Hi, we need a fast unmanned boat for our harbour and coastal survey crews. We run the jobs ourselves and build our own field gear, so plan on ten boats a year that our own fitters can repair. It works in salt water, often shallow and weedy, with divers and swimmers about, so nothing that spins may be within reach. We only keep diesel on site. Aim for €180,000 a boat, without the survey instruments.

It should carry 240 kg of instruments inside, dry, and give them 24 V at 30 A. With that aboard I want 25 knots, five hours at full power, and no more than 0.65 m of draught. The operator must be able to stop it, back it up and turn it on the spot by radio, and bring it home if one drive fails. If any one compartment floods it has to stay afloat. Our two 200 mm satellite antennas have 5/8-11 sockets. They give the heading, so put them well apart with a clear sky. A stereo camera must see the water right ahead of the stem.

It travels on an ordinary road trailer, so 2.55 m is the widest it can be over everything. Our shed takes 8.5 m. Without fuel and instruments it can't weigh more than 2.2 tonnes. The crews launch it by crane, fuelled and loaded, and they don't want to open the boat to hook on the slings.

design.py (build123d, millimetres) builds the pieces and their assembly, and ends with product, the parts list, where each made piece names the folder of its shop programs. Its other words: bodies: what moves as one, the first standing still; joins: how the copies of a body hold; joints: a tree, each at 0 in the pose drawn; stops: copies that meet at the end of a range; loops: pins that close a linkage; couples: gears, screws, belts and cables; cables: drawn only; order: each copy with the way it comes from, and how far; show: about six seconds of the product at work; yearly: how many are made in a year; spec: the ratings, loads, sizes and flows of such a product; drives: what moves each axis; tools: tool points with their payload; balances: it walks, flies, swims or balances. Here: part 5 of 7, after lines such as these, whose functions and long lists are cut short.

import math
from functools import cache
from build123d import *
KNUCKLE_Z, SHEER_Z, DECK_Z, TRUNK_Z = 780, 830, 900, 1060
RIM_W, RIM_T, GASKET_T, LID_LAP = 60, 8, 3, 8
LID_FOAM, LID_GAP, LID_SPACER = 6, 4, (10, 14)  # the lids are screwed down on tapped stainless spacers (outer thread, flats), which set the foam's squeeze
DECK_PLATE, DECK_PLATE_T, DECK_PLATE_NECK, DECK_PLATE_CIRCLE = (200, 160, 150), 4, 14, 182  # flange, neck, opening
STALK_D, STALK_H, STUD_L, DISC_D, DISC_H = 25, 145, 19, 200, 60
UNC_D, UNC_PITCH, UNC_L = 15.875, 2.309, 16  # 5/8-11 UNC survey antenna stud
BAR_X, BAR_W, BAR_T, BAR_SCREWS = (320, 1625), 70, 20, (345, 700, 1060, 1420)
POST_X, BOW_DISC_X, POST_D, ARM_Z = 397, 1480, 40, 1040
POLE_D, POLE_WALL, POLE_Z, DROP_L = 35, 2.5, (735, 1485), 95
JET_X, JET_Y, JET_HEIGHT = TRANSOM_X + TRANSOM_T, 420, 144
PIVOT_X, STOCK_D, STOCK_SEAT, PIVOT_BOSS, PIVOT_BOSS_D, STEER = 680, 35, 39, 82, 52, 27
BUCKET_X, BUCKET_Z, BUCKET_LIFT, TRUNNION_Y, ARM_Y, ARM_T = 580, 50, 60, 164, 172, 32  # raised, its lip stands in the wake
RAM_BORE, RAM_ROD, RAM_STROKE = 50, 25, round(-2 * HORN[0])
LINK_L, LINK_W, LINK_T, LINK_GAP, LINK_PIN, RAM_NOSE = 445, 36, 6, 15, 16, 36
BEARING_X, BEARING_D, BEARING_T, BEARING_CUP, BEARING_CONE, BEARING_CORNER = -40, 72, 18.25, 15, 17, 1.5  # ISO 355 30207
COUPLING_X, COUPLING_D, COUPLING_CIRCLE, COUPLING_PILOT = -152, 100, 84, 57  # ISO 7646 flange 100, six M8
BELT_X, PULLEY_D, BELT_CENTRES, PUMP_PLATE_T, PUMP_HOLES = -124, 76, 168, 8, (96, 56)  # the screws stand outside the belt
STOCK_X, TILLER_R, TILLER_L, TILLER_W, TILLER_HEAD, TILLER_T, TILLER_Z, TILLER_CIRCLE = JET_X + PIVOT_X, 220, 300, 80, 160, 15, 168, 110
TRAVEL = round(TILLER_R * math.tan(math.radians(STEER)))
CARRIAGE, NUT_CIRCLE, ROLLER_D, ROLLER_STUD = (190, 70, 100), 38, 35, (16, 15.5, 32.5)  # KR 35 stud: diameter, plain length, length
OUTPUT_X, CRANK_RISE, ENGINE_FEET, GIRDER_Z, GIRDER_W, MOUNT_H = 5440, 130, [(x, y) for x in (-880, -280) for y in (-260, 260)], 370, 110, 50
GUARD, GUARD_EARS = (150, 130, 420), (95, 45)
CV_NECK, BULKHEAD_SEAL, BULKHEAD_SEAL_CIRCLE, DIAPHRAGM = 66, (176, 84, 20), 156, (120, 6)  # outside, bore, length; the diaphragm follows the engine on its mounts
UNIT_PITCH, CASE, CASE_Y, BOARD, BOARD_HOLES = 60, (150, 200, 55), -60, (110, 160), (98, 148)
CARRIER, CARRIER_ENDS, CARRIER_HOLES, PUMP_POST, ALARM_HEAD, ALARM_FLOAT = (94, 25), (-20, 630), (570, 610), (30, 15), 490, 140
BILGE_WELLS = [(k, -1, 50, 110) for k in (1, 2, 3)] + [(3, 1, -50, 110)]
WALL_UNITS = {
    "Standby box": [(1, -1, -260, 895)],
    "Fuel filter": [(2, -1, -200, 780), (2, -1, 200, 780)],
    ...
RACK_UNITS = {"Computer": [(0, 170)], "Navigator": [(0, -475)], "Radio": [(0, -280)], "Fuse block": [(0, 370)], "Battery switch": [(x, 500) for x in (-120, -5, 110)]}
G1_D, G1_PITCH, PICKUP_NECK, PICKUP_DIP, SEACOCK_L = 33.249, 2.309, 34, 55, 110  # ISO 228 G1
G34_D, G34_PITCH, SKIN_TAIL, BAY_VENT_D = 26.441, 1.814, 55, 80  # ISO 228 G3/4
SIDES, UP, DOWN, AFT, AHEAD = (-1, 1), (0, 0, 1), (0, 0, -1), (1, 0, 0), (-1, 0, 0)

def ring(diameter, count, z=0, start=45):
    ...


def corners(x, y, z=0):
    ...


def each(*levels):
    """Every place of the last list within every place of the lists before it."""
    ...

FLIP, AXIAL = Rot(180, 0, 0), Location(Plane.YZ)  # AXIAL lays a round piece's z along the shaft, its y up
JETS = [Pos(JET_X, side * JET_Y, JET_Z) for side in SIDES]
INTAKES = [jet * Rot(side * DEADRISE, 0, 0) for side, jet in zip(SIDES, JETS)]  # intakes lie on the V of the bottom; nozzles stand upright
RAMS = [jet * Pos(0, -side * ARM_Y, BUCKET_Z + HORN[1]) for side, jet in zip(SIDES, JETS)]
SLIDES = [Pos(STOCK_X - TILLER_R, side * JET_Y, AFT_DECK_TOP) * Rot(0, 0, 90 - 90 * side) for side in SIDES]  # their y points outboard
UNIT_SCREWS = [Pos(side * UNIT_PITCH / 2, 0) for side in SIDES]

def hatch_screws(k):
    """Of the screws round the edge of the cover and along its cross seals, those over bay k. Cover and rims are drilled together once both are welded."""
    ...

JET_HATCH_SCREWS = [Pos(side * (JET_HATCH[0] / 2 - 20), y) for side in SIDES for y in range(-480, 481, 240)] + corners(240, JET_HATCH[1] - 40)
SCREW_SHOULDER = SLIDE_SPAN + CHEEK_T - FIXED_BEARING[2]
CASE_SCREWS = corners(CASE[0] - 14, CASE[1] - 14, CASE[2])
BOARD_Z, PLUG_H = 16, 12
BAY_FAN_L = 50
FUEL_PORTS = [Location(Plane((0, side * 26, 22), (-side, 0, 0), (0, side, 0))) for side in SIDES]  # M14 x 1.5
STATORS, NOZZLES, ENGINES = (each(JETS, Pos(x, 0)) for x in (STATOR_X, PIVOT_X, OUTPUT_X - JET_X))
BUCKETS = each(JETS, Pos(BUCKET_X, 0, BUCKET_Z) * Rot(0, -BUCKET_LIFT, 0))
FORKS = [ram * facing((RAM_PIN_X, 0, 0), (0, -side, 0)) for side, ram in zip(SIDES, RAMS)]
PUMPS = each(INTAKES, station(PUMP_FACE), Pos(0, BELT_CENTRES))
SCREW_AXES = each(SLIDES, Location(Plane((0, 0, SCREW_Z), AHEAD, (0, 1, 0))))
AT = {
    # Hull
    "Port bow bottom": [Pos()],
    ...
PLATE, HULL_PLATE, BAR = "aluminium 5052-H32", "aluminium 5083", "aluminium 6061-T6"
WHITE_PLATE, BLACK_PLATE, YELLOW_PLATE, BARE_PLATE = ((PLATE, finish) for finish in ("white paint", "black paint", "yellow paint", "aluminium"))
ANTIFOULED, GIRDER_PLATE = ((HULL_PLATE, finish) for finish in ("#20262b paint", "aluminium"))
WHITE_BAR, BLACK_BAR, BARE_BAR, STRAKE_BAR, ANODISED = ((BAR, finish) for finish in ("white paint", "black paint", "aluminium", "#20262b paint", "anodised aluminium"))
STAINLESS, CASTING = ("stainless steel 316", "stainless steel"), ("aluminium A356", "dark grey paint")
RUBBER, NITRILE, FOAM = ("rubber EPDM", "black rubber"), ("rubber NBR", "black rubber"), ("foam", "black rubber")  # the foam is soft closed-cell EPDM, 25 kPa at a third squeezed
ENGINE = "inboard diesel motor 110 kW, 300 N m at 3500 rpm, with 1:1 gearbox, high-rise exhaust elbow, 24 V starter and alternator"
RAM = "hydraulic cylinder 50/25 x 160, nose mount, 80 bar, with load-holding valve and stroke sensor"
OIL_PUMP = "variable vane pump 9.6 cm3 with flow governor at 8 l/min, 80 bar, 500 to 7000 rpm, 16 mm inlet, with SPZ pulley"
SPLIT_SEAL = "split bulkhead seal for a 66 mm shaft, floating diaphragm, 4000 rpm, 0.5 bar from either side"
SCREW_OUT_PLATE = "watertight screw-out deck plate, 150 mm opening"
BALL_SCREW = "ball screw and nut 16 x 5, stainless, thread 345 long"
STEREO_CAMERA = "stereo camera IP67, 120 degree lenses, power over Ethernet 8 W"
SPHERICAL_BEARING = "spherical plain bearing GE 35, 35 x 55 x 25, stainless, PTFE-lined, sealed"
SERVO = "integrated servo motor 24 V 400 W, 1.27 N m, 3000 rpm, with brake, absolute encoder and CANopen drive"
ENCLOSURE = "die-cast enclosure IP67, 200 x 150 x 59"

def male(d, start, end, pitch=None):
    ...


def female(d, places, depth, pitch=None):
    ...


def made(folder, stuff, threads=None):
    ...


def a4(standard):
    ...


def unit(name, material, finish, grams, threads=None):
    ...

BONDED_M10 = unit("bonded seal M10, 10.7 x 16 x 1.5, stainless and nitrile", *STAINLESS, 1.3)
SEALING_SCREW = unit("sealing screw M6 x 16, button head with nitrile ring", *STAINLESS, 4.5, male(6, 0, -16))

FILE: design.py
GLAND_M20 = unit("cable gland M20 x 1.5, long thread", "PA6", "black plastic", 12, male(20, 0, -14, 1.5))
BACK_HOLES = female(6, each(FLIP, UNIT_SCREWS), 12)

PIECES = {
    # Hull
    "Port bow bottom": made("port_bow_bottom", ANTIFOULED),
    "Port mid bottom": made("port_mid_bottom", ANTIFOULED),
    "Port bow side": made("port_bow_side", WHITE_PLATE),
    "Port mid side": made("port_mid_side", WHITE_PLATE),
    "Port bow shoulder": made("port_bow_shoulder", WHITE_PLATE),
    "Port mid shoulder": made("port_mid_shoulder", WHITE_PLATE),
    "Port fore coaming": made("port_fore_coaming", WHITE_PLATE),
    "Port skirt": made("port_skirt", WHITE_PLATE),
    "Starboard bow bottom": made("starboard_bow_bottom", ANTIFOULED),
    "Starboard mid bottom": made("starboard_mid_bottom", ANTIFOULED),
    "Starboard bow side": made("starboard_bow_side", WHITE_PLATE),
    "Starboard mid side": made("starboard_mid_side", WHITE_PLATE),
    "Starboard bow shoulder": made("starboard_bow_shoulder", WHITE_PLATE),
    "Starboard mid shoulder": made("starboard_mid_shoulder", WHITE_PLATE),
    "Starboard fore coaming": made("starboard_fore_coaming", WHITE_PLATE),
    "Starboard skirt": made("starboard_skirt", WHITE_PLATE),
    "Aft bottom": made("aft_bottom", ANTIFOULED),
    "Aft side": made("aft_side", WHITE_PLATE),
    "Aft shoulder": made("aft_shoulder", WHITE_PLATE),
    "Port coaming": made("port_coaming", WHITE_PLATE),
    "Starboard coaming": made("starboard_coaming", WHITE_PLATE),
    "Breakwater": made("breakwater", WHITE_PLATE),
    "Breakwater wing": made("breakwater_wing", WHITE_PLATE),
    "Nose plate": made("nose_plate", WHITE_PLATE),
    "Sheer bar": made("sheer_bar", WHITE_PLATE),
    "Bow bar": made("bow_bar", WHITE_PLATE),
    "Lower transom": made("lower_transom", ANTIFOULED),
    "Upper transom": made("upper_transom", WHITE_PLATE),
    "Exhaust outlet": made("exhaust_outlet", WHITE_BAR),
    "Inner strake": made("inner_strake", STRAKE_BAR),
    "Outer strake": made("outer_strake", STRAKE_BAR),
    "Stem": made("stem", BARE_PLATE),
    "Fore keel": made("fore_keel", BARE_PLATE),
    "Keel bar": made("keel_bar", BARE_BAR),
    "Collision bulkhead": made("collision_bulkhead", BARE_PLATE),
    "Tank bulkhead": made("tank_bulkhead", BARE_PLATE),
    "Engine bulkhead": made("engine_bulkhead", BARE_PLATE),
    "Aft bulkhead": made("aft_bulkhead", WHITE_PLATE),
    "Bow frame": made("bow_frame", BARE_PLATE),
    "Bow floor": made("bow_floor", BARE_PLATE),
    "Rack frame": made("rack_frame", BARE_PLATE),
    "Battery frame": made("battery_frame", BARE_PLATE),
    "Fore floor": made("fore_floor", BARE_PLATE),
    "Rack floor": made("rack_floor", BARE_PLATE),
    "Battery floor": made("battery_floor", BARE_PLATE),
    "Tank stringer": made("tank_stringer", BARE_PLATE),
    "Engine stringer": made("engine_stringer", BARE_PLATE),
    "Jet stringer": made("jet_stringer", BARE_PLATE),
    "Side frame": made("side_frame", BARE_PLATE),
    "Cable rung": made("cable_rung", BARE_BAR),
    "Sole": made("sole", BARE_PLATE),
    "Payload floor": made("payload_floor", BARE_PLATE),
    "Payload beam": made("payload_beam", BARE_BAR),
    "Payload rail": made("payload_rail", BARE_BAR),
    "Payload screw": a4("ISO4762 M8x55"),
    "Inner girder": made("inner_girder", GIRDER_PLATE),
    "Outer girder": made("outer_girder", GIRDER_PLATE),
    "Bed gusset": made("bed_gusset", BARE_PLATE),
    "Port tank bearer": made("port_tank_bearer", BARE_PLATE),
    "Tank bearer": made("tank_bearer", BARE_PLATE),
    "Tank backing": made("tank_backing", BARE_BAR),
    "Pump post": made("pump_post", BARE_BAR),
    "Air trap": made("air_trap", WHITE_PLATE),
    "Trap floor": made("trap_floor", WHITE_PLATE),
    "Lifting lug": made("lifting_lug", BARE_PLATE),
    "Aft lifting lug": made("aft_lifting_lug", BARE_PLATE),
    "Bow eye": made("bow_eye", ANTIFOULED),
    "Anode pad": made("anode_pad", BARE_BAR),
    "Hull anode": unit("zinc hull anode 180 x 70 x 25, bolt-on", "zinc", "zinc", 2000),
    "Hull anode screw": a4("ISO4762 M8x25"),
    "Intake ramp": made("intake_ramp", ANTIFOULED),
    "Intake cheek": made("intake_cheek", ANTIFOULED),
    # Decks and hatches
    "Foredeck": made("foredeck", (PLATE, "#12a8f8 paint")),
    "King plank": made("king_plank", BARE_BAR),
    "Aft deck": made("aft_deck", WHITE_PLATE),
    "Platform knee": made("platform_knee", WHITE_PLATE),
    "Mast backing": made("mast_backing", BARE_PLATE),
    "Fender": unit("hollow D fender strip 48 x 28, sold by the metre, 13.5 m", "rubber EPDM", "black rubber", 11800),
    "Stern fender": unit("hollow D fender strip 48 x 28, sold by the metre, 0.22 m", "rubber EPDM", "black rubber", 190),
    "Fore rim": made("fore_rim", WHITE_PLATE),
    "Fore gasket": made("fore_gasket", FOAM),
    "Tank rim": made("tank_rim", WHITE_PLATE),
    "Tank gasket": made("tank_gasket", FOAM),
    "Engine rim": made("engine_rim", WHITE_PLATE),
    "Engine gasket": made("engine_gasket", FOAM),
    "Fore cover": made("fore_cover", WHITE_PLATE),
    "Mid cover": made("mid_cover", WHITE_PLATE),
    "Aft cover": made("aft_cover", WHITE_PLATE),
    "Cover handle": made("cover_handle", WHITE_PLATE),
    "Deck plate ring": unit(SCREW_OUT_PLATE, "ASA", "white plastic", 95, female(DECK_PLATE[2], [Pos()], DECK_PLATE_NECK, 3)),
    "Deck plate": unit(SCREW_OUT_PLATE, "ASA", "white plastic", 160, male(DECK_PLATE[2], 0, -DECK_PLATE_NECK, 3)),
    "Deck plate screw": SEALING_SCREW,
    "Deck plate nut": a4("ISO7040 M6"),
    "First stiffener": made("first_stiffener", WHITE_BAR),
    "Second stiffener": made("second_stiffener", WHITE_BAR),
    "Lid stiffener": made("lid_stiffener", WHITE_BAR),
    "First ledge": made("first_ledge", BARE_PLATE),
    "Second ledge": made("second_ledge", BARE_PLATE),
    "Lid ledge": made("lid_ledge", BARE_PLATE),
    "Jet rim": made("jet_rim", WHITE_PLATE),
    "Jet gasket": made("jet_gasket", FOAM),
    "Jet lid": made("jet_lid", WHITE_PLATE),
    "Lid spacer": unit("threaded bush M6 in M10 x 8, hexagon collar 14 x 4, stainless", *STAINLESS, 7.4, male(LID_SPACER[0], 0, -RIM_T) + female(6, [Pos(0, 0, LID_GAP)], LID_GAP + RIM_T)),
    "Hatch screw": SEALING_SCREW,
    # Waterjets
    "Jet body": made("jet_body", CASTING),
    "Body seal": BONDED_M10,
    "Body screw": a4("ISO4762 M10x25"),
    "Grating": made("grating", STAINLESS),
    "Grating tine": made("grating_tine", STAINLESS),
    "Outer tine": made("outer_tine", STAINLESS),
    "Grating seal": unit("bonded seal M8, 8.7 x 14 x 1, stainless and nitrile", "stainless steel 316", "stainless steel", 0.7),
    "Grating screw": a4("ISO4762 M8x16"),
    "Inspection gasket": made("inspection_gasket", RUBBER),
    "Inspection cover": made("inspection_cover", BLACK_PLATE),
    "Cover screw": a4("ISO4762 M6x20"),
    "Bearing housing": made("bearing_housing", ANODISED),
    "O ring": {"bought": "ORING 73x2"},
    "Grease nipple": unit("grease nipple DIN 71412 A M6, stainless", *STAINLESS, 3, male(6, 0, -6)),
    "Grease relief": unit("grease relief valve M6, 0.3 bar, stainless", *STAINLESS, 3, male(6, 0, -6)),
    "Housing seal": BONDED_M10,
    "Housing screw": a4("ISO4762 M10x40"),
    "Face seal seat": unit("mechanical face seal 40", "ceramic", "white plastic", 45),
    "Face seal head": unit("mechanical face seal 40", "stainless steel 316", "stainless steel", 130),
    "Aft seal": unit("rotary shaft seal 40 x 62 x 7, type A, nbr", "rubber NBR", "black rubber", 27.1),
    "Front seal": unit("rotary shaft seal 50 x 72 x 8, type A, nbr", "rubber NBR", "black rubber", 37.1),
    "Bearing cup": unit("taper roller bearing 30207, 35 x 72 x 18.25", "bearing steel 100Cr6", "ground steel", 106),
    "Bearing cone": unit("taper roller bearing 30207, 35 x 72 x 18.25", "bearing steel 100Cr6", "ground steel", 214),
    "Bearing shim": made("bearing_shim", STAINLESS),
    "Bearing cap": made("bearing_cap", ANODISED),
    "Pump plate": made("pump_plate", BARE_PLATE),
    "Cap screw": a4("ISO4762 M8x35"),
    "Jet shaft": made("jet_shaft", STAINLESS),
    "Bearing sleeve": made("bearing_sleeve", STAINLESS),
    "Shaft spacer": made("shaft_spacer", STAINLESS),
    "Key": unit("parallel key DIN 6885 A 8 x 7 x 63, stainless", "stainless steel 316", "stainless steel", 27),
    "Coupling flange": made("coupling_flange", STAINLESS),
    "Impeller": made("impeller", STAINLESS),
    "Tail sleeve": made("tail_sleeve", STAINLESS),
    "Shaft washer": made("shaft_washer", STAINLESS),
    "Shaft screw": a4("ISO4762 M12x30"),
    "Impeller housing": made("impeller_housing", (BAR, "dark grey paint")),
    "Wear ring": made("wear_ring", STAINLESS),
    "Ring screw": a4("ISO4026 M6x12"),
    "Stator": made("stator", CASTING),
    "Tail bush": unit("water-lubricated stern bearing 40 x 55, fluted rubber in a phenolic shell, 50 long", "phenolic laminate", "black plastic", 75),
    "Tie bolt": a4("ISO4762 M10x140"),
    "Nozzle": made("nozzle", CASTING),
    "Steering stock": made("steering_stock", STAINLESS),
    "Pintle": made("pintle", STAINLESS),
    "Pivot bush": unit("flanged plain bush 35 x 39 x 16, flange 47, underwater grade plastic (PPS), 90 MPa", "PPS-GF40", "black plastic", 7),
    "Nozzle pin": unit("grooved pin 12 x 60, stainless", "stainless steel 316", "stainless steel", 54),
    "Bucket": made("bucket", (CASTING[0], "white paint")),
    "Bucket bush": unit("flanged plain bush 20 x 23 x 11.5, flange 30, underwater grade plastic (PPS), 90 MPa", "PPS-GF40", "black plastic", 2),
    "Horn bush": unit("flanged plain bush 16 x 18 x 6, flange 24, underwater grade plastic (PPS), 90 MPa", "PPS-GF40", "black plastic", 0.8),
    "Trunnion": unit("shoulder screw 20 x 40, M16, stainless A4-70", "stainless steel 316", "stainless steel", 205, male(16, -40, -62)),
    "Bucket link": made("bucket_link", STAINLESS),
    "Link spacer": made("link_spacer", STAINLESS),
    "Eye bush": unit("plain bush 16 x 18 x 12, bronze", "bronze", "bronze", 6),
    "Link pin": unit("shoulder screw 16 x 30, M12, stainless A4-70", "stainless steel 316", "stainless steel", 98, male(12, -30, -48)),
    "Link washer": a4("ISO7089 M16"),
    "Link nut": a4("ISO7040 M12"),
    "Ram barrel": unit(RAM, "stainless steel 316", "stainless steel", 3900, male(RAM_NOSE, -2, 20, 1.5)),
    "Ram rod": unit(RAM, "stainless steel 316", "chrome", 1350),
    "Ram nut": unit("mounting nut M36 x 1.5", "stainless steel 316", "stainless steel", 125, female(RAM_NOSE, [FLIP], 14, 1.5)),
    "Anode": unit("zinc disc anode 38 x 10", "zinc", "zinc", 70),
    "Anode screw": a4("ISO4762 M6x20"),
    "Oil pump": unit(OIL_PUMP, "aluminium", "aluminium", 2100, female(8, each(FLIP, corners(*PUMP_HOLES)), 16)),
    "Pump pulley": unit(OIL_PUMP, "steel", "blackened steel", 550),
    "Pump screw": a4("ISO4762 M8x20"),
    "V belt": {**unit("cogged V-belt XPZ 562, 9.7 x 8", "rubber", "black rubber", 38), "flexible": True},
    # Engines
    "Engine": unit(ENGINE, "cast iron", "grey paint", 302000),
    "Output flange": unit(ENGINE, "steel", "bright steel", 1700, female(8, ring(COUPLING_CIRCLE, 6, start=30), 16)),
    "Engine mount": unit("rubber buffer mount 75 x 50 M12, stud 37 mm and tapped hole", "steel and rubber", "black rubber", 480, male(12, 0, -37) + female(12, [Pos(0, 0, MOUNT_H)], 17)),
    "Mount nut": a4("ISO7040 M12"),
    "Mount screw": a4("ISO4762 M12x30"),
    "CV shaft": unit("constant-velocity drive shaft 600 N m, flanges 100", "steel", "black paint", 8500),
    "Jet flange screw": a4("ISO4762 M8x20"),
    "Engine flange screw": a4("ISO4762 M8x25"),
    "Bulkhead seal": unit(SPLIT_SEAL, "aluminium", "anodised aluminium", 450, female(6, each(FLIP, ring(BULKHEAD_SEAL_CIRCLE, 4)[::3]), 14)),
    "Seal diaphragm": unit(SPLIT_SEAL, *NITRILE, 30),
    "Seal screw": SEALING_SCREW,
    "Shaft guard": made("shaft_guard", YELLOW_PLATE),
    "Guard flange": made("guard_flange", YELLOW_PLATE),
    "Guard screw": a4("ISO4762 M6x14"),
    "Silencer": unit("wet exhaust silencer, 75 mm", "glass laminate", "black plastic", 3500, female(6, each(FLIP, ring(120, 4)), 13)),
    "Silencer screw": a4("ISO4762 M6x14"),
    "Exhaust flap": unit("exhaust flap for a 75 mm pipe, with its band clamp", "rubber EPDM", "black rubber", 70),
    "Water pickup": unit("transom water scoop with G1 neck", "stainless steel 316", "stainless steel", 720, male(G1_D, 0, -PICKUP_NECK, G1_PITCH)),
    "Pickup nut": unit("back nut G1", "stainless steel 316", "stainless steel", 62, female(G1_D, [FLIP], 8, G1_PITCH)),
    "Seacock": unit("ball seacock G1 with 25 mm hose tail", "stainless steel 316", "stainless steel", 680, female(G1_D, [FLIP], 16, G1_PITCH)),
    "Hose port": unit("skin fitting G3/4 with 19 mm hose tail", "PA6", "white plastic", 24, male(G34_D, 0, -22, G34_PITCH)),
    "Hose nut": unit("back nut G3/4", "PA6", "black plastic", 5, female(G34_D, [FLIP], 8, G34_PITCH)),
    # Steering gear
    "Pedestal": made("pedestal", ANODISED),
    "Stock bearing": unit(SPHERICAL_BEARING, "stainless steel 420", "ground steel", 115),
    "Stock ball": unit(SPHERICAL_BEARING, "stainless steel 420", "ground steel", 115),
    "Stock collar": unit("clamp shaft collar 35 x 57 x 15", "stainless steel 316", "stainless steel", 180),
    "Pedestal screw": a4("ISO4762 M8x35"),
    "Tiller hub": made("tiller_hub", STAINLESS),
    "Hub pin": unit("grooved pin 12 x 60, stainless", "stainless steel 316", "stainless steel", 54),
    "Tiller": made("tiller", STAINLESS),
    "Tiller screw": a4("ISO4762 M6x25"),
    "Slide base": made("slide_base", ANODISED),
    "Slide screw": a4("ISO4762 M8x30"),
    "Deck washer": unit("thick washer DIN 7349 M8, 8.4 x 21 x 4", "stainless steel 316", "stainless steel", 9),
    "Deck nut": a4("ISO7040 M8"),
    "Inner cheek": made("inner_cheek", ANODISED),
    "Outer cheek": made("outer_cheek", ANODISED),
    "Cheek screw": a4("ISO10642 M8x25"),
    "Guide rod": made("guide_rod", STAINLESS),
    "Carriage": made("carriage", ANODISED),
    "Carriage bush": unit("flanged plain bush 20 x 23 x 21.5, flange 30, underwater grade plastic (PPS), 90 MPa", "PPS-GF40", "black plastic", 4),
    "End buffer": unit("polyurethane buffer ring 20 x 36", "TPU", "black rubber", 17),
    "Ball screw": unit(BALL_SCREW, "stainless steel 420", "bright steel", 580, male(12, SCREW_SHOULDER + 15, SCREW_SHOULDER + 32, 1)),
    "Ball nut": unit(BALL_SCREW, "stainless steel 420", "grey steel", 220),
    "Cam follower": unit("stud cam follower KR 35, M16 x 1.5, sealed, stainless", "stainless steel 420", "bright steel", 170, male(ROLLER_STUD[0], -ROLLER_STUD[1], -ROLLER_STUD[2], 1.5)),
    "Nut screw": a4("ISO4762 M5x20"),
    "Fixed inner ring": unit("double row angular contact ball bearing 3201-2RS, 12 x 32 x 15.9, stainless", "stainless steel 420", "ground steel", 16),
    "Fixed outer ring": unit("double row angular contact ball bearing 3201-2RS, 12 x 32 x 15.9, stainless", "stainless steel 420", "ground steel", 35),
    "Loose inner ring": {"bought": "BEARING 6000", "material": "stainless steel 420"},
    "Loose outer ring": {"bought": "BEARING 6000", "material": "stainless steel 420"},
    "Screw lock nut": unit("bearing lock nut M12 x 1", "stainless steel 316", "stainless steel", 12, female(12, [FLIP], 8, 1)),
    "Bearing retainer": made("bearing_retainer", STAINLESS),
    "Servo coupling": unit("clamp disc coupling 32 x 36, bores 10 and 14, 6 N m", "aluminium", "aluminium", 65),
    "Motor spacer": unit("spacer sleeve 5.3 x 10 x 65", "stainless steel 316", "stainless steel", 27),
    "Servo": unit(SERVO, "aluminium", "black paint", 2000),
    "Servo rotor": unit(SERVO, "steel", "bright steel", 155),
    "Motor screw": a4("ISO4762 M5x90"),
    "Motor box": made("motor_box", WHITE_PLATE),
    "Box end": made("box_end", WHITE_PLATE),
    "Box brow": made("box_brow", WHITE_PLATE),
    "Box screw": a4("ISO7380 M6x10"),
    "Tiller hood": made("tiller_hood", WHITE_PLATE),
    "Inner hood end": made("inner_hood_end", WHITE_PLATE),
    "Outer hood end": made("outer_hood_end", WHITE_PLATE),
    "Hood screw": a4("ISO7380 M6x10"),
    # Mast
    "Fore hoop": made("fore_hoop", BLACK_PLATE),
    "Aft hoop": made("aft_hoop", BLACK_PLATE),
    "Lower rung": made("lower_rung", BLACK_BAR),
    "Upper rung": made("upper_rung", BLACK_BAR),
    "Mast foot": made("mast_foot", BLACK_PLATE),
    "Fore mast foot": made("fore_mast_foot", WHITE_PLATE),
    "Mast sole": made("mast_sole", BLACK_PLATE),
    "Mast screw": a4("ISO4762 M10x30"),
    "Mast plate": made("mast_plate", (PLATE, "#50546e paint")),
    "Plate screw": a4("ISO7380 M6x10"),
    "Mast grommet": unit("grommet 10 x 20", "rubber EPDM", "black rubber", 4),
    "Antenna pole": made("antenna_pole", BLACK_BAR),
    "Antenna plug": made("antenna_plug", BLACK_BAR),
    "Antenna bolt": a4("ISO4762 M12x30"),
    "Antenna stalk": made("antenna_stalk", ANODISED, male(12, -3, -STUD_L) + male(UNC_D, STALK_H + 4, STALK_H + UNC_L, UNC_PITCH)),
    "Disc antenna": unit("GNSS survey antenna 200 mm, 5/8-11 mount", "ASA", "white plastic", 600, female(UNC_D, [FLIP], UNC_L + 3, UNC_PITCH)),
    "Radio base": unit("omnidirectional data radio antenna, 0.9 m", "aluminium", "aluminium", 1900, female(6, each(FLIP, UNIT_SCREWS), 12)),
    "Radome": unit("omnidirectional data radio antenna, 0.9 m", "glass laminate", "white plastic", 900),
    "Antenna screw": a4("ISO4762 M6x16"),
    "Whip": unit("whip antenna of the radio stop, M12 stud", "stainless steel 316", "light grey paint", 450, male(12, 0, -24)),
    "Antenna nut": a4("ISO4032 M12"),
    # Bow gear
    "Centre bar": made("centre_bar", WHITE_BAR, female(12, [Pos(BOW_DISC_X, 0, BAR_T / 2)], BAR_T)),
    "Bar screw": a4("ISO4762 M8x35"),
    "Bow post": made("bow_post", BLACK_BAR),
    "Post pin": unit("grooved pin 8 x 70, stainless", "stainless steel 316", "stainless steel", 28),
    "Bow arm": made("bow_arm", BLACK_BAR),
    "Set screw": a4("ISO4026 M10x12"),
    "Arm pin": unit("grooved pin 8 x 40, stainless", "stainless steel 316", "stainless steel", 16),
    "Tube cap": unit("ribbed tube plug 25 x 5", "PE", "black plastic", 3),
    "Bow pole": made("bow_pole", BLACK_BAR),
    "Pole plug": made("pole_plug", BLACK_BAR),
    "Puck": unit("GNSS puck antenna, M12 stud", "ASA", "white plastic", 130, male(12, 0, -16)),
    "Camera stem": unit("camera extension stem 95, studs M12 and M10", "stainless steel 316", "stainless steel", 250, male(12, 0, 16) + male(10, -DROP_L, -DROP_L - 12)),
    "Ball head": unit("locking ball head for cameras", "aluminium", "black paint", 260, female(10, [Pos()], 15)),
    "Ball stud": unit("locking ball head for cameras", "aluminium", "black paint", 150, male(6, -124, -132)),
    "Camera": unit(STEREO_CAMERA, "aluminium", "light grey paint", 1100, female(6, [Pos()], 10)),
    "Lens": unit(STEREO_CAMERA, "glass", "black plastic", 30),
    "Camera flap": unit(STEREO_CAMERA, "rubber EPDM", "black rubber", 8),
    # Deck fittings
    "Filler": unit("diesel deck filler for 38 mm hose", "PA6", "black plastic", 220, male(60, 0, -22, 2)),
    "Filler nut": unit("back nut M60 x 2", "PA6", "black plastic", 24, female(60, [FLIP], 10, 2)),
    "Stop box": unit("emergency stop station IP67, 2 NC", "PC", "#f5d23c plastic", 160, male(22, 0, -24, 1)),
    "Stop button": unit("emergency stop station IP67, 2 NC", "PC", "red plastic", 12),
    "Stop nut": unit("back nut M22 x 1", "PA6", "black plastic", 3, female(22, [FLIP], 6, 1)),
    "Key switch": unit("key switch 22 mm IP67, momentary off-0-on, 2 NO, 24 V 10 A", "stainless steel 316", "stainless steel", 90, male(22, 0, -40, 1)),
    "Breather": unit("fuel tank breather G3/4 with flame screen and 16 mm hose tail", "PA6", "white plastic", 32, male(G34_D, 0, -22, G34_PITCH)),
    "Bay vent": unit("self-closing hooded vent, 72 mm bore", "ASA", "white plastic", 85, male(BAY_VENT_D, 0, -22, 2)),
    "Bay fan": unit("self-closing hooded vent, 72 mm bore, with ignition-proof fan 24 V 2 W", "ASA", "white plastic", 170, male(BAY_VENT_D, 0, -BAY_FAN_L, 2)),
    "Vent nut": unit("back nut M80 x 2", "PA6", "black plastic", 26, female(BAY_VENT_D, [FLIP], 10, 2)),
    "Bow seal": unit("deck cable seal, round, three cables", "PA6", "light grey plastic", 120, male(40, 0, -22, 1.5)),
    "Mast seal": unit("deck cable seal, oblong, three cables", "PA6", "light grey plastic", 120, male(40, 0, -22, 1.5)),
    "Shore socket": unit("capped charging socket 24 V 40 A", "PA6", "light grey plastic", 90, male(40, 0, -22, 1.5)),
    "Payload socket": unit("capped bulkhead socket IP68, 24 V 30 A and Ethernet", "PA6", "light grey plastic", 110, male(40, 0, -22, 1.5)),
    "Seal nut": unit("back nut M40 x 1.5", "PA6", "black plastic", 9, female(40, [FLIP], 8, 1.5)),
    "Gland": unit("cable gland M25 x 1.5, long thread", "PA6", "black plastic", 20, male(25, 0, -14, 1.5)),
    "Gland nut": unit("back nut M25 x 1.5", "PA6", "black plastic", 3, female(25, [FLIP], 6, 1.5)),
    "Data gland": GLAND_M20,
    "Data nut": unit("back nut M20 x 1.5, plastic", "PA6", "black plastic", 2, female(20, [FLIP], 6, 1.5)),
    # Tank and electrics
    "Tank shell": made("tank_shell", BARE_PLATE),
    "Tank end": made("tank_end", BARE_PLATE),
    "Tank baffle": made("tank_baffle", BARE_PLATE),
    "Tank top": made("tank_top", BARE_PLATE),
    "Tank lug": made("tank_lug", BARE_BAR),
    "Tank screw": a4("ISO4762 M8x25"),
    "Flange gasket": made("flange_gasket", NITRILE),
    "Tank neck": unit("tank inlet elbow for 38 mm hose", "aluminium", "aluminium", 190),
    "Tank sender": unit("fuel pick-up and level sender", "stainless steel 316", "stainless steel", 600, female(14, FUEL_PORTS, 12, 1.5)),
    "Tank vent": unit("tank vent flange for 16 mm hose", "aluminium", "aluminium", 110),
    "Fuel valve": unit("solenoid fuel shut-off valve, normally closed, 24 V 8 W", "brass", "brass", 300, male(14, 0, -10, 1.5)),
    "Fitting screw": SEALING_SCREW,
    "Bilge pump": unit("submersible bilge pump with level switch, potted lead, non-return valve and 19 mm tail, 24 V 50 W", "ABS", "red plastic", 600, BACK_HOLES),
    "High water switch": unit("high-water float switch on a 350 mm stem, with IP68 junction head, 24 V", "PA6", "black plastic", 320, BACK_HOLES),
    "Pump carrier": made("pump_carrier", BARE_PLATE),
    "Bilge screw": a4("ISO4762 M6x12"),
    "Carrier screw": a4("ISO4762 M6x16"),
    "Standby box": unit("sealed always-live fuse box, six 5 A ways, with CAN bilge monitor and three-bank shore charge splitter 24 V 40 A", "PBT-GF30 V0", "black plastic", 1500, BACK_HOLES),
    "Fuel filter": unit("diesel filter and water separator", "aluminium", "white paint", 1200, BACK_HOLES),
    "Extinguisher": unit("automatic engine bay extinguisher 3 kg with shut-down pressure switch", "steel", "red paint", 6000, BACK_HOLES),
    "Strainer": unit("raw water strainer 25 mm", "PA6", "black plastic", 1100, BACK_HOLES),
    "Blower": unit("engine bay blower with water trap 24 V 70 W", "ABS", "black plastic", 1100, BACK_HOLES),
    "Valve block": unit("open-centre proportional hydraulic valve 10 l/min, 24 V 30 W, with oil tank, 16 mm outlet and relief valve", "aluminium", "blue paint", 4500, BACK_HOLES),
    "Bulkhead screw": a4("ISO4762 M6x14"),
    "Signal transit": unit("cable transit grommet, nine cables of 10 mm", "rubber EPDM", "black rubber", 330),
    "Aft signal transit": unit("cable transit grommet, seven cables of 10 mm", *RUBBER, 335),
    "Power transit": unit("cable transit grommet, eleven cables of 6 to 16 mm", "rubber EPDM", "black rubber", 380),
    "Engine power transit": unit("cable transit grommet, nine cables of 6 to 16 mm", *RUBBER, 385),
    "Aft power transit": unit("cable transit grommet, four cables of 10 to 16 mm", *RUBBER, 400),
    "Filler grommet": unit("grommet 46 x 56", "rubber NBR", "black rubber", 13),
    "Water grommet": unit("grommet 32 x 42", "rubber EPDM", "black rubber", 10),
    "Battery tray": made("battery_tray", BARE_PLATE),
    "Battery": unit("sealed AGM battery 24 V 100 Ah", "lead", "dark grey plastic", 60000),
    "Post fuse": unit("battery post clamp with two fused studs, 58 V 300 A and 50 A", "copper", "red plastic", 160),
    "Strap pad": made("strap_pad", FOAM),
    "Battery strap": made("battery_strap", BARE_PLATE),
    "Strap screw": a4("ISO4762 M6x14"),
    "Rack": made("rack", BARE_PLATE),
    "Rack rib": made("rack_rib", BARE_PLATE),
    "Rack screw": a4("ISO4762 M6x12"),
    "Computer": unit("sealed fanless computer with CAN and Ethernet switch 24 V 60 W", "aluminium", "black paint", 4500, BACK_HOLES),
    "Navigator": unit("dual-antenna GNSS and inertial receiver 24 V 6 W", "aluminium", "blue paint", 800, BACK_HOLES),
    "Radio": unit("data radio and radio stop receiver 24 V 25 W", "aluminium", "dark grey paint", 900, BACK_HOLES),
    "Fuse block": unit("CAN-switched fuse block with charge splitter and stop contactor 24 V 150 A", "PBT-GF30 V0", "black plastic", 1400, BACK_HOLES),
    "Battery switch": unit("remote battery isolator, latching relay, 24 V 300 A", "PBT-GF30 V0", "red plastic", 350, BACK_HOLES),
    "Control case": unit(ENCLOSURE, "aluminium", "grey paint", 650, female(6, each(FLIP, UNIT_SCREWS), 10.5) + female(4, CASE_SCREWS, 14) + female(3, corners(*BOARD_HOLES, BOARD_Z), 9)),
    "Control lid": unit("lid of the " + ENCLOSURE, "aluminium", "grey paint", 320),
    "Case screw": a4("ISO4762 M4x14"),
    "Case gland": GLAND_M20,
    "Case nut": unit("back nut M20 x 1.5", "brass", "nickel", 5, female(20, [FLIP], 3.5, 1.5)),
    "Control board": made("control_board", ("FR4", "green")),
    "Board screw": a4("ISO4762 M3x8"),
    "Module screw": a4("ISO4762 M6x12"),
}


def copies(*names):
    return [f"{name}-{k + 1}" for name in names for k in range(len(AT[name]))]


def of_side(k, *names):
    """The port (0) or starboard (1) half of the copies of these pieces."""
    return [copy for name in names for copy in copies(name)[k * len(AT[name]) // 2:(k + 1) * len(AT[name]) // 2]]


def place_of(copy):
    name, number = copy.rsplit("-", 1)
    return AT[name][int(number) - 1]


def way_of(copy):
    return Plane(place_of(copy)).z_dir


def join(kind, first, *others):
    """Joins the copies of a piece to those of others, shared out evenly in their order."""
    joins = []
    for other in others:
        a, b = (copies(name) if name in AT else [name] for name in (first, other))
        count = max(len(a), len(b))
        joins += [[a[k * len(a) // count], b[k * len(b) // count], kind] for k in range(count)]
    return joins


HANDS, COVER = ("Port", "Starboard"), ("Fore cover", "Mid cover", "Aft cover")
FLOORS, STRINGERS = ("Fore floor", "Rack frame", "Rack floor", "Battery frame", "Battery floor"), ("Tank stringer", "Engine stringer", "Jet stringer")
STIFFENERS, LEDGES, RIMS = ("First stiffener", "Second stiffener", "Lid stiffener"), ("First ledge", "Second ledge", "Lid ledge"), ("Fore rim", "Tank rim", "Engine rim", "Jet rim")
BEDS = 2 * ["Outer girder-1", "Inner girder-1"] + 2 * ["Inner girder-2", "Outer girder-2"]  # under each engine mount
BEARERS, WALLS = ("Port tank bearer", "Tank bearer"), ("Collision bulkhead", "Tank bulkhead", "Engine bulkhead", "Aft bulkhead")
SIDE_TRANSITS = (("Signal transit", "Aft signal transit"), ("Power transit", "Engine power transit", "Aft power transit"))


def shell_welds(k):
    """The main MIG seams of one side of the hull; plating and framing are welded wherever else they meet too"""
    hand = HANDS[k]
    bottom, side, shoulder, sheer, bow, wing, deck = of_side(k, "Aft bottom", "Aft side", "Aft shoulder", "Sheer bar", "Bow bar", "Breakwater wing", "Foredeck")
    return [
        *join("weld", bottom, "Keel bar", f"{hand} mid bottom", side, "Lower transom", "Engine bulkhead", "Aft bulkhead"),
        *join("weld", f"{hand} mid bottom", "Fore keel", f"{hand} bow bottom", f"{hand} mid side", "Tank bulkhead", *FLOORS),
        *join("weld", f"{hand} bow bottom", "Stem", f"{hand} bow side", "Collision bulkhead", "Bow frame", "Bow floor"),
        *join("weld", side, f"{hand} mid side", sheer, "Lower transom", "Upper transom", "Engine bulkhead", "Aft bulkhead", *copies("Side frame")[k::2]),
        *join("weld", f"{hand} mid side", f"{hand} bow side", bow, "Tank bulkhead", *FLOORS),
        *join("weld", f"{hand} bow side", bow, "Collision bulkhead", "Bow frame", "Bow floor", "Nose plate"),
        *join("weld", shoulder, sheer, f"{hand} mid shoulder", f"{hand} coaming", "Upper transom", "Aft deck"),
        *join("weld", f"{hand} mid shoulder", bow, f"{hand} bow shoulder", f"{hand} fore coaming"),
        *join("weld", f"{hand} bow shoulder", bow, deck, "Nose plate"),
        *join("weld", f"{hand} coaming", f"{hand} fore coaming", "Engine bulkhead", "Aft bulkhead", "Tank rim", "Engine rim"),
        *join("weld", f"{hand} fore coaming", wing, "Tank bulkhead", "Fore rim"),
        *join("weld", sheer, bow), *join("weld", wing, "Breakwater", deck),
        *join("weld", f"{hand} skirt", "Aft deck", "Upper transom"),
        *join("weld", BEARERS[k], bottom, f"{hand} mid bottom", "Tank bulkhead", "Engine bulkhead", *of_side(k, "Tank backing", "Lifting lug")),
    ]


JOINS = [
    *shell_welds(0), *shell_welds(1),
    *join("weld", "Aft bottom", "Inner strake", "Outer strake", "Inner girder", "Outer girder", "Intake cheek", *STRINGERS),
    *join("weld", "Tank stringer", "Tank bulkhead", "Engine bulkhead"), *join("weld", "Engine stringer", "Engine bulkhead", "Aft bulkhead"), *join("weld", "Jet stringer", "Aft bulkhead", "Lower transom"),
    *[[post, f"{WALLS[well[0]]}-1", "weld"] for post, well in zip(copies("Pump post"), BILGE_WELLS)], *[[gusset, BEDS[k // 2], "weld"] for k, gusset in enumerate(copies("Bed gusset"))],
    *join("weld", "Engine bulkhead", "Inner girder", "Outer girder"), *join("weld", "Aft bulkhead", "Inner girder", "Outer girder", "Air trap", "Trap floor"), *join("weld", "Air trap", "Trap floor"),
    *[[bar, web, "weld"] for bar, web in zip(copies("Cable rung"), copies("Battery floor", "Battery floor", "Side frame"))],
    *join("weld", "Intake ramp", "Intake cheek", "Lower transom"),
    *join("weld", "Upper transom", "Lower transom", "Exhaust outlet", "Platform knee"),
    *join("weld", "Lifting lug", "Tank bulkhead", "Tank rim"), *join("weld", "Aft lifting lug", "Aft bulkhead", "Outer girder", "Engine rim"),
    *join("weld", "Bow eye", "Port bow bottom", "Starboard bow bottom"), *join("weld", "Lower transom", "Anode pad"),
    *[[knee, other, "weld"] for k, knee in enumerate(copies(*LEDGES)) for other in (copies(*RIMS)[k // 4], f"{HANDS[k % 2]} {'fore coaming' if k < 4 else 'coaming'}-1")],

    *join("weld", "Sole", "Rack frame", "Tank bulkhead"), *join("weld", "Payload rail", "Tank bulkhead", "Engine bulkhead"), *join("weld", "Payload floor", "Payload beam"),
    *join("weld", "Foredeck", "King plank", "Breakwater"),
    *join("weld", "Aft deck", "Aft bulkhead", "Platform knee", "Jet rim", "Mast backing"),
    *join("weld", "Fore rim", "Breakwater"), *join("weld", "Tank rim", "Fore rim", "Engine rim"),
    *[[beam, copies(*COVER)[k // 2], "weld"] for k, beam in enumerate(copies(*STIFFENERS))], *join("weld", "Mid cover", "Fore cover", "Aft cover"),
    *join("weld", "Tank shell", "Tank end", "Tank baffle", "Tank top"), *join("weld", "Tank end", "Tank lug", "Tank top"),
    # TIG
    *join("weld", "Fore hoop", "Lower rung", "Upper rung", "Fore mast foot", "Mast sole", "Mast plate"),
    *join("weld", "Aft hoop", "Lower rung", "Upper rung", "Mast foot", "Mast sole", "Mast plate"),
    *join("weld", "Bow pole", "Bow arm", "Pole plug"), *join("weld", "Motor box", "Box end", "Box brow"), *join("weld", "Shaft guard", "Guard flange"), *join("weld", "Link spacer", "Bucket link"),
    *join("weld", "Antenna pole", "Antenna plug"), *join("weld", "Tiller hood", "Inner hood end", "Outer hood end"),
    *join("weld", "Grating", "Grating tine", "Outer tine"), *join("weld", "Rack", "Rack rib"), *[[handle, copies(*COVER[::2])[k // 2], "weld"] for k, handle in enumerate(copies("Cover handle"))],
    # Polyurethane adhesive
    *join("glue", "Fender", "Sheer bar", "Bow bar"), *join("glue", "Stern fender", "Upper transom"), *join("glue", "Strap pad", "Battery strap"),
    *[[f"{bay} gasket-1", f"{bay} rim-1", "glue"] for bay in ("Fore", "Tank", "Engine", "Jet")], *join("glue", "Tank gasket", "Fore gasket", "Engine gasket"),
    *[[rim, spacer, "glue"] for spacer, rim in zip(copies("Lid spacer"), [rim for rim, holes in zip(copies(*RIMS), [*map(hatch_screws, range(3)), JET_HATCH_SCREWS]) for _ in holes])],
    *join("glue", "Jet shaft", "Bearing sleeve"),  # retaining compound, which also seals it
    *join("glue", "Stator", "Tail bush"),  # epoxy
    *join("glue", "Jet shaft", "Shaft screw"), *join("glue", "Stator", "Trunnion"),  # thread locker; all plain nuts and other screws in tapped holes have it too, but for the greased hatch and carrier screws
    # Bedded in polysulphide sealant, which lets go for service, while screws or nuts carry the load; deck fittings and all screws through decks and bulkheads are bedded too
    *join("glue", "Lower transom", "Jet body", "Bearing housing", "Ram barrel", "Water pickup"), *join("glue", "Intake ramp", "Grating"), *join("glue", "Aft bulkhead", "Bulkhead seal"),
    # Bought seals, bushes, grooved pins and grommets bring their own oversize, but are drawn at their seats' sizes; plastic bushes also get retaining compound
    *join("press", "Bearing housing", "Face seal seat", "Aft seal"), *join("press", "Bearing cap", "Front seal"),
    *join("press", "Bearing sleeve", "Face seal head", "Bearing cone"), *join("press", "Impeller housing", "Wear ring"),
    *join("press", "Stator", "Pivot bush"), *join("press", "Nozzle", "Nozzle pin"), *join("press", "Bucket", "Bucket bush", "Horn bush"),
    *join("press", "Pedestal", "Stock bearing"), *join("press", "Tiller hub", "Hub pin"), *join("press", "Carriage", "Carriage bush"),
    *join("press", "Guide rod", "End buffer"), *join("press", "Ball screw", "Loose inner ring"), *join("press", "Ram rod", "Eye bush"),
    *join("press", "Centre bar", "Post pin"), *join("press", "Bow post", "Arm pin"), *join("press", "Bow arm", "Tube cap"),
    *join("press", "Engine bulkhead", "Filler grommet"), *join("press", "Aft bulkhead", "Water grommet"), *join("press", "Mast plate", "Mast grommet"),
    *join("clamp", "Servo coupling", "Ball screw", "Servo rotor"), *join("clamp", "Stock collar", "Steering stock"),
    *join("clamp", "Exhaust flap", "Exhaust outlet"), *join("clamp", "Post fuse", "Battery"),
    *[[transit, wall, "press"] for names in SIDE_TRANSITS for transit, wall in zip(copies(*names), copies(*WALLS[1:]))],
]

MOVING = {
    "shaft": ("Jet shaft", "Bearing sleeve", "Shaft spacer", "Key", "Impeller", "Tail sleeve", "Coupling flange", "Shaft washer", "Shaft screw", "Bearing cone", "Face seal head", "CV shaft", "Output flange",
              "Jet flange screw", "Engine flange screw"),
    "pump": ("Pump pulley",),
    "nozzle": ("Nozzle", "Steering stock", "Stock ball", "Stock collar", "Pintle", "Nozzle pin", "Tiller hub", "Hub pin", "Tiller", "Tiller screw"),
    "carriage": ("Carriage", "Carriage bush", "Ball nut", "Nut screw", "Cam follower"),
    "screw": ("Ball screw", "Fixed inner ring", "Loose inner ring", "Screw lock nut", "Servo coupling", "Servo rotor"),
    "bucket": ("Bucket", "Bucket bush", "Horn bush"),
    "link": ("Bucket link", "Link spacer", "Link pin", "Link washer", "Link nut"),
    "rod": ("Ram rod", "Eye bush"),
}
BODIES, JOINTS, LOOPS, COUPLES, DRIVES, STOPS = {"hull": ["Keel bar-1"]}, [], [], [], [], []
for k, hand in enumerate(("port", "starboard")):
    BODIES.update({f"{hand} {body}": of_side(k, *names) for body, names in MOVING.items()})
    BODIES[f"{hand} nozzle"] += [f"Anode-{7 + k}", f"Anode screw-{7 + k}"]
    BODIES[f"{hand} bucket"] += [f"Anode-{9 + k}", f"Anode screw-{9 + k}"]
    athwart, horn = (0, 1, 0), FORKS[k].position + Vector(LINK_L, 0)
    JOINTS += [
        {"name": f"{hand} impeller", "type": "hinge", "on": "hull", "moves": f"{hand} shaft", "at": (JETS[k] * Pos(BEARING_X, 0)).position, "axis": AHEAD},
        {"name": f"{hand} oil pump", "type": "hinge", "on": "hull", "moves": f"{hand} pump", "at": PUMPS[k].position, "axis": AHEAD},
        {"name": f"{hand} helm", "type": "slide", "on": "hull", "moves": f"{hand} carriage", "at": SCREW_AXES[k].position, "axis": athwart, "range": [-TRAVEL, TRAVEL]},
        {"name": f"{hand} servo", "type": "hinge", "on": "hull", "moves": f"{hand} screw", "at": SCREW_AXES[k].position, "axis": athwart},
        {"name": f"{hand} steering", "type": "hinge", "on": "hull", "moves": f"{hand} nozzle", "at": NOZZLES[k].position, "axis": UP, "range": [-STEER, STEER]},
        {"name": f"{hand} ram", "type": "slide", "on": "hull", "moves": f"{hand} rod", "at": RAMS[k].position, "axis": AHEAD, "range": [0, RAM_STROKE]},
        {"name": f"{hand} fork", "type": "hinge", "on": f"{hand} rod", "moves": f"{hand} link", "at": FORKS[k].position, "axis": athwart},
        {"name": f"{hand} reverse", "type": "hinge", "on": "hull", "moves": f"{hand} bucket", "at": BUCKETS[k].position, "axis": athwart, "range": [0, BUCKET_LIFT]},
    ]
    LOOPS += [{"between": [f"{hand} link", f"{hand} bucket"], "at": horn, "axis": athwart},
              {"between": [f"{hand} nozzle", f"{hand} carriage"], "type": "slot", "at": (SLIDES[k] * Pos(0, 0, TILLER_Z + TILLER_T / 2)).position, "axis": UP, "along": AFT}]
    COUPLES += [{"follows": f"{hand} servo", "drive": f"{hand} helm", "ratio": -360 / 5, "between": of_side(k, "Ball screw", "Ball nut"), "unit": True},
                {"follows": f"{hand} oil pump", "drive": f"{hand} impeller", "between": of_side(k, "Pump pulley", "Coupling flange"), "belt": f"V belt-{k + 1}"}]
    DRIVES += [{"joint": f"{hand} impeller", "by": of_side(k, "Engine", "Output flange"), "rated": 290, "peak": 320, "speed": 21000},  # the impeller takes about 75 kW: 5.0 kN at rest, 2.4 kN at 30 knots, 3 kN astern
               {"joint": f"{hand} helm", "by": of_side(k, "Servo", "Servo rotor"), "rated": 1400, "peak": 3500, "speed": 150, "brake": True},  # 240 N m at the nozzle after friction, 600 at peak; 1.5 s lock to lock
               {"joint": f"{hand} ram", "by": of_side(k, "Ram barrel", "Ram rod"), "rated": 11000, "peak": 11700, "speed": 55, "brake": True}]  # pulls 1.5 kN m at the bucket; held by the oil behind its load-holding valve
    STOPS += [{"joint": f"{hand} helm", "at": end * SIDES[k] * TRAVEL, "between": [f"Carriage bush-{4 * k + n}", f"End buffer-{4 * k + n}"]} for n, end in ((1, 1), (2, -1))]
BODIES["camera"] = copies("Ball stud", "Camera", "Lens", "Camera flap")
JOINTS += [{"name": "camera pan", "type": "hinge", "on": "hull", "moves": "camera", "at": (AT["Ball head"][0] * Pos(0, 0, -60)).position, "axis": UP, "holds_by": copies("Ball head", "Ball stud")}]  # set by hand


def put(names, way, travel):
    """One step for all copies of these pieces, or for the copies or group named."""
    names = [names] if isinstance(names, str) else names
    return {"put": [copy for name in names for copy in (copies(name) if name in AT else [name])], "from": way, "travel": travel}


def one_by_one(names, way, travel):
    return [put(copy, way, travel) for copy in put(names, way, travel)["put"]]


def driven_home(names, travel=60, sign=1):
    """Copies that come in along their own axes, those with parallel axes in one step."""
    ways = {}
    for copy in put(names, UP, travel)["put"]:
        ways.setdefault(tuple(round(sign * v, 6) + 0.0 for v in way_of(copy)), []).append(copy)
    return [put(batch, way, travel) for way, batch in ways.items()]


def lowered(names, *moves):
    """Copies that come down through a hatch and then reach their places by these moves, listed from the place outward."""
    return {"put": put(names, UP, 0)["put"], "path": [*moves, (0, 0, TRUNK_Z + 100)]}


def ahead(distance):
    return (-distance, 0, 0)


def flange_screws(name, k, *moves):
    """The screws of a shaft flange come round both sides of the shaft."""
    screws = of_side(k, name)
    return [lowered(three, moves[0], (0, y, 0), *moves[1:]) for three, y in ((screws[:2] + screws[5:], 60), (screws[2:5], -60))]


def wall_steps():
    steps, screws = [], copies("Bulkhead screw")
    for k, copy in enumerate(copies(*WALL_UNITS)):
        out, at = way_of(copy), place_of(copy).position
        steps += [lowered(copy, out * 250), lowered(screws[2 * k:2 * k + 2], out * -250, (0, -at.Y / 2, 50))]
    return steps


def group(name, first, *steps):
    return {"group": name, "steps": [{"put": [first]}, *steps]}


def bilge_steps(k):
    """A carrier goes in after the machinery, and so comes out with all of it in place."""
    n, out = k + 1, way_of(f"Pump carrier-{k + 1}")
    clear = out * (160 if out.X > 0 else RIM_W - PUMP_POST[1] + 8)  # of the rim overhead
    return [group(f"bilge pump {n}", f"Pump carrier-{n}", put([f"Bilge pump-{n}", f"High water switch-{n}"], out, 60), put(copies("Bilge screw")[4 * k:4 * n], -out, 30)),
            lowered(f"@bilge pump {n}", (0, 0, 10), clear), lowered(copies("Carrier screw")[2 * k:2 * n], out * 200)]


def shaft_steps(k):
    """The halves of the bulkhead seal close round the coupled shaft, and the guard covers their screws."""
    n = k + 1
    return [*[lowered(half, ahead(2), (0, side * 60, 0), ahead(83)) for side, half in zip(SIDES, zip(of_side(k, "Bulkhead seal"), of_side(k, "Seal diaphragm")))],
            lowered(of_side(k, "Seal screw"), ahead(-200), (0, -SIDES[k] * JET_Y, 0)),
            group(f"guard {n}", f"Shaft guard-{n}", put(f"Guard flange-{n}", AHEAD, 20)),
            lowered(f"@guard {n}", ahead(-8), (0, 0, GUARD[1] - 20), ahead(-77), (0, -SIDES[k] * JET_Y, 0), ahead(-75)), lowered(of_side(k, "Guard screw"), ahead(100))]


def plating_steps(k):
    hand, side, n = HANDS[k], SIDES[k], k + 1
    return [*one_by_one([f"Aft side-{n}", f"{hand} mid side", f"{hand} bow side"], (-0.3, side, -0.4), 200), *one_by_one([f"Sheer bar-{n}", f"Bow bar-{n}"], (-0.2, side, 0), 200),
            *one_by_one([f"Aft shoulder-{n}", f"{hand} mid shoulder", f"{hand} bow shoulder"], (-0.3, 0.5 * side, 1), 300)]


def jet_steps(k):
    n, inboard = k + 1, (0, -SIDES[k], 0)
    first, second, clear = 2 * k + 1, 2 * k + 2, Plane(INTAKES[k]).z_dir * 300
    return [
        put(f"Jet body-{n}", AFT, 900), *[lowered(of_side(k, name), ahead(100), clear) for name in ("Body seal", "Body screw")],
        group(f"bearing housing {n}", f"Bearing housing-{n}", put([f"Face seal seat-{n}", f"O ring-{n}"], AFT, 30), put(f"Aft seal-{n}", AHEAD, 70), put(f"Bearing cup-{first}", AHEAD, 70),
              *driven_home(of_side(k, "Grease nipple", "Grease relief"), 20)),
        lowered(f"@bearing housing {n}", ahead(150)), *[lowered(of_side(k, name), ahead(150)) for name in ("Housing seal", "Housing screw")],
        group(f"shaft {n}", f"Jet shaft-{n}", put(f"Bearing sleeve-{n}", AHEAD, 200), put(f"Face seal head-{n}", AHEAD, 200)), put(f"@shaft {n}", AFT, 900),
        *[lowered(ring, ahead(150)) for ring in (f"Bearing cone-{first}", f"Bearing cone-{second}", f"Bearing cup-{second}")], lowered(f"Key-{first}", (0, 8, 0), ahead(30)),
        group(f"cap {n}", f"Bearing cap-{n}", put(f"Front seal-{n}", AHEAD, 30), put(f"Bearing shim-{n}", AFT, 30)), lowered(f"@cap {n}", ahead(150)),
        lowered(f"Pump plate-{n}", ahead(150)), lowered(of_side(k, "Cap screw"), ahead(150)),
        lowered(of_side(k, "Oil pump", "Pump pulley"), clear, ahead(100)), lowered(of_side(k, "Pump screw"), ahead(150)),
        *[lowered(copy, ahead(150)) for copy in (f"Coupling flange-{n}", f"Shaft washer-{first}", f"Shaft screw-{first}")],
        put(f"Shaft spacer-{n}", AFT, 500), put(f"Key-{second}", (0, 1, 0), 15),
        {"put": [f"V belt-{n}"], "in_place": "wound"},  # an endless belt, slipped over the flange with the pump slackened
        *one_by_one([f"Impeller-{n}", f"Tail sleeve-{n}", f"Shaft washer-{second}", f"Shaft screw-{second}"], AFT, 250),
        group(f"barrel {n}", f"Impeller housing-{n}", put(f"Wear ring-{n}", AFT, 130), put(f"Ring screw-{n}", UP, 20)), put(f"@barrel {n}", AFT, 300),
        group(f"stator {n}", f"Stator-{n}", put(f"Tail bush-{n}", AHEAD, 80), *driven_home(of_side(k, "Pivot bush"))), put(f"@stator {n}", AFT, 300),
        put(of_side(k, "Tie bolt"), AFT, 160),
        put(f"Nozzle-{n}", AFT, 200), put(f"Pintle-{n}", DOWN, 80),
        group(f"pedestal {n}", f"Pedestal-{n}", put(of_side(k, "Stock bearing", "Stock ball"), UP, 40)), put(f"@pedestal {n}", UP, 50), put(of_side(k, "Pedestal screw"), UP, 60),
        group(f"bucket {n}", f"Bucket-{n}", *driven_home(of_side(k, "Bucket bush", "Horn bush"))), put(f"@bucket {n}", (1, 0, 0.2), 450), *driven_home(of_side(k, "Trunnion"), 80),
        put(f"Stock collar-{n}", DOWN, 120), put(f"Steering stock-{n}", UP, 750), put(of_side(k, "Nozzle pin"), inboard, 70),
        lowered(of_side(k, "Ram barrel", "Ram rod"), ahead(278)), put(f"Ram nut-{n}", AFT, 250),
        put(f"Eye bush-{n}", inboard, 30), group(f"link {n}", f"Link spacer-{n}", *driven_home(of_side(k, "Bucket link"), 20)), put(f"@link {n}", DOWN, 60),
        *driven_home(of_side(k, "Link pin")), *driven_home(of_side(k, "Link washer"), 22, -1), *driven_home(of_side(k, "Link nut"), 19),
    ]


def steering_steps(k):
    n, out, back = k + 1, (0, SIDES[k], 0), (0, -SIDES[k], 0)
    buffers = of_side(k, "End buffer")
    return [
        group(f"carriage {n}", f"Carriage-{n}", *driven_home(of_side(k, "Carriage bush")), put(of_side(k, "Ball screw", "Ball nut"), out, 260), put(of_side(k, "Nut screw"), out, 40),
              put(f"Cam follower-{n}", UP, 30), put(of_side(k, "Guide rod"), out, 260), put(buffers[::2], out, 50), put(buffers[1::2], back, 50),
              put(of_side(k, "Loose inner ring", "Loose outer ring"), back, 30), put(f"Inner cheek-{n}", back, 50), put(f"Outer cheek-{n}", out, 90),
              put(of_side(k, "Fixed inner ring", "Fixed outer ring"), out, 70), put(f"Screw lock nut-{n}", out, 50), put(f"Slide base-{n}", DOWN, 50),
              put(of_side(k, "Cheek screw"), DOWN, 40), put(f"Bearing retainer-{n}", out, 60), put(f"Servo coupling-{n}", out, 40), put(of_side(k, "Motor spacer"), out, 80),
              put(of_side(k, "Servo", "Servo rotor"), out, 60), put(of_side(k, "Motor screw"), out, 280)),
        put(f"@carriage {n}", UP, 250), put(of_side(k, "Slide screw"), UP, 50),
        put(f"Tiller hub-{n}", UP, 80), put(f"Hub pin-{n}", back, 70), put(f"Tiller-{n}", UP, 40), put(of_side(k, "Tiller screw"), UP, 40),
        group(f"motor box {n}", f"Motor box-{n}", put(f"Box end-{n}", out, 30), put(f"Box brow-{n}", back, 30)), put(f"@motor box {n}", UP, 300), put(of_side(k, "Box screw"), UP, 30),
    ]


def hood_steps(k):
    n, out, back = k + 1, (0, SIDES[k], 0), (0, -SIDES[k], 0)
    return [group(f"hood {n}", f"Tiller hood-{n}", put(f"Inner hood end-{n}", back, 30), put(f"Outer hood end-{n}", out, 30)),
            put(f"@hood {n}", UP, 300), put(of_side(k, "Hood screw"), UP, 30)]


ORDER = [
    # The hull: bottom, backbone and frames, then the plating from the chine up
    {"put": ["Keel bar-1"]}, *[put(f"Aft bottom-{k + 1}", (0, side, 0), 100) for k, side in enumerate(SIDES)], put("Fore keel", UP, 300),
    *[put(f"{hand} {part} bottom", (-0.3, side, -0.1), 100) for part in ("mid", "bow") for hand, side in zip(HANDS, SIDES)],
    put("Stem", UP, 600), put("Lower transom", AFT, 100), put("Intake cheek", UP, 100), put("Intake ramp", (-0.2, 0, 1), 100),
    put(["Bow frame", "Bow floor", "Collision bulkhead", *FLOORS, "Tank bulkhead", "Engine bulkhead", "Aft bulkhead", "Side frame"], UP, 1100),
    put([*STRINGERS, "Cable rung"], UP, 1100),
    *[group(f"bed {n}", bed, put([gusset for k, gusset in enumerate(copies("Bed gusset")) if BEDS[k // 2] == bed], DOWN, 40)) for n, bed in enumerate(copies("Inner girder", "Outer girder"), 1)],
    *[group(f"bearer {n}", bearer, put(f"Tank backing-{n}", DOWN, 40)) for n, bearer in enumerate(copies(*BEARERS), 1)],
    *one_by_one(["@bed 1", "@bed 2", "@bed 3", "@bed 4", "@bearer 1", "@bearer 2"], UP, 1100),
    put(["Sole", "Lifting lug", "Aft lifting lug", "Trap floor"], UP, 1100), put(["Payload rail", "Pump post"], UP, 1100), put("Air trap", UP, 200), put("Upper transom", (1, 0, 1), 100), *driven_home("Exhaust outlet", 100),
    *plating_steps(0), *plating_steps(1), put("Nose plate", AHEAD, 100), *driven_home(["Inner strake", "Outer strake"], 40),
    put("Bow eye", DOWN, 80), put("Anode pad", AFT, 40), put("Hull anode", AFT, 40), put("Hull anode screw", AFT, 40),
    group("foredeck", "King plank-1", *one_by_one("Foredeck", UP, 40)), put("@foredeck", UP, 200),
    group("aft deck", "Aft deck-1", put(["Jet rim", "Mast backing"], DOWN, 40)), put("@aft deck", UP, 200),
    put("Platform knee", AFT, 800), *[put(f"{hand} skirt", (1, 0, -0.3), 800) for hand in HANDS],
    *[put(f"{hand} {part}", (-0.2, side, 1), 200) for part in ("coaming", "fore coaming") for hand, side in zip(HANDS, SIDES)],
    put("Breakwater wing", UP, 200), put("Breakwater", UP, 200), *[lowered(copies(*LEDGES)[k::2], (0, -side * 100, 0)) for k, side in enumerate(SIDES)], *one_by_one(RIMS[:3], UP, 100),
    # Fittings through the plating
    *[lowered(names, ahead(200), (0, -side * 250, 0)) for side, names in zip(SIDES, SIDE_TRANSITS)], lowered("Payload socket", ahead(-150)),
    lowered(copies("Gland")[:4], ahead(-150)), lowered(copies("Gland nut")[:4], ahead(150)),
    lowered("Filler grommet", ahead(-150)), *[lowered(f"Water grommet-{n}", ahead(-200), (0, -side * 300, 0)) for n, side in enumerate(SIDES, 1)],
    *driven_home([*copies("Gland")[4:], "Exhaust flap", "Water pickup", "Data gland", "Hose port", "Bow seal", "Mast seal", "Shore socket", "Filler", "Key switch", "Breather", "Bay vent", "Bay fan"], 800),
    put(["Stop box", "Stop button"], way_of("Stop box-1"), 40),
    *[lowered(nut, way_of(nut) * 60, (x, -place_of(nut).position.Y / 2, 0)) for nuts, x in
      ((copies("Gland nut")[4:6] + copies("Data nut")[:2] + copies("Hose nut")[4:] + copies("Pickup nut", "Seacock"), -200), (["Seal nut-1", "Stop nut-1"], 600),
       ([*copies("Seal nut")[1:], "Filler nut-1", "Stop nut-2", *copies("Hose nut")[:4], *copies("Vent nut")], 0)) for nut in nuts],
    put(copies("Gland nut")[6:] + copies("Data nut")[2:], DOWN, 400),
    # Jets and steering
    *[group(f"grating {k + 1}", f"Grating-{k + 1}", put(of_side(k, "Grating tine", "Outer tine"), DOWN, 40)) for k in (0, 1)], *[put(f"@grating {n}", -way_of(f"Grating-{n}"), 150) for n in (1, 2)],
    *[lowered(of_side(k, name), way_of(f"Grating-{k + 1}") * 30) for k in (0, 1) for name in ("Grating seal", "Grating screw")],
    *jet_steps(0), *jet_steps(1),
    *driven_home("Inspection gasket"), *driven_home("Inspection cover"), *driven_home("Cover screw"), *driven_home("Anode", 20), *driven_home("Anode screw", 25),
    *steering_steps(0), *steering_steps(1), *[{"put": copies(name), "path": [(0, 0, -120), (700, 0, 0)]} for name in ("Deck washer", "Deck nut")],
    *hood_steps(0), *hood_steps(1),
    # Machinery
    *wall_steps(), *[lowered(f"Silencer-{k + 1}", ahead(-50), (150, -side * 250, 0)) for k, side in enumerate(SIDES)], lowered("Silencer screw", ahead(150)),
    lowered("CV shaft", ahead(650)), *[step for k in (0, 1) for step in flange_screws("Jet flange screw", k, ahead(40))],
    lowered("Engine mount"), *[lowered(copies("Mount nut")[k::2], (0, 0, -36), (0, -side * 130, 0)) for k, side in enumerate(SIDES)],
    *[lowered(of_side(k, "Engine", "Output flange"), ahead(10)) for k in (0, 1)], lowered("Mount screw"),
    *[step for k in (0, 1) for step in flange_screws("Engine flange screw", k, ahead(-40), (-50, 0, 300))], *shaft_steps(0), *shaft_steps(1),
    group("sender", "Tank sender-1", *driven_home("Fuel valve", 40)),
    group("tank", "Tank shell-1", put("Tank baffle", UP, 350), put("Tank end", UP, 350), put("Tank lug", DOWN, 80), put("Tank top", UP, 50),
          put("Flange gasket", UP, 20), put(["Tank neck", "Tank vent"], UP, 50), put("@sender", UP, 350), put("Fitting screw", UP, 30)),
    lowered("@tank", (0, 0, 10), ahead(-RIM_W)), lowered("Tank screw"),
    group("payload floor", "Payload floor-1", put("Payload beam", DOWN, 50)), lowered("@payload floor"), lowered("Payload screw"),
    # Electrics
    lowered("Battery tray"), lowered("Battery"), lowered(["Post fuse", "Strap pad"]), lowered("Battery strap"), lowered("Strap screw"),
    group("rack", "Rack-1", put("Rack rib", DOWN, 250), put([*RACK_UNITS, "Control case"], UP, 100), put("Module screw", DOWN, 30), *driven_home("Case gland", 20),
          *[lowered(of_side(k, "Case nut"), ahead(side * 20)) for k, side in enumerate(SIDES)], put("Control board", UP, 60), put("Board screw", UP, 60), put("Control lid", UP, 30), put("Case screw", UP, 30)),
    lowered("@rack"), lowered("Rack screw"), *[step for k in range(len(BILGE_WELLS)) for step in bilge_steps(k)],
    # Hatches, fender, mast and bow gear
    group("cover", "Mid cover-1", put(["Fore cover", "Aft cover"], UP, 30), put(STIFFENERS, DOWN, 60), put("Cover handle", UP, 30),
          put(["Deck plate ring", "Deck plate"], UP, 40), put("Deck plate screw", UP, 30), put("Deck plate nut", DOWN, 30)),
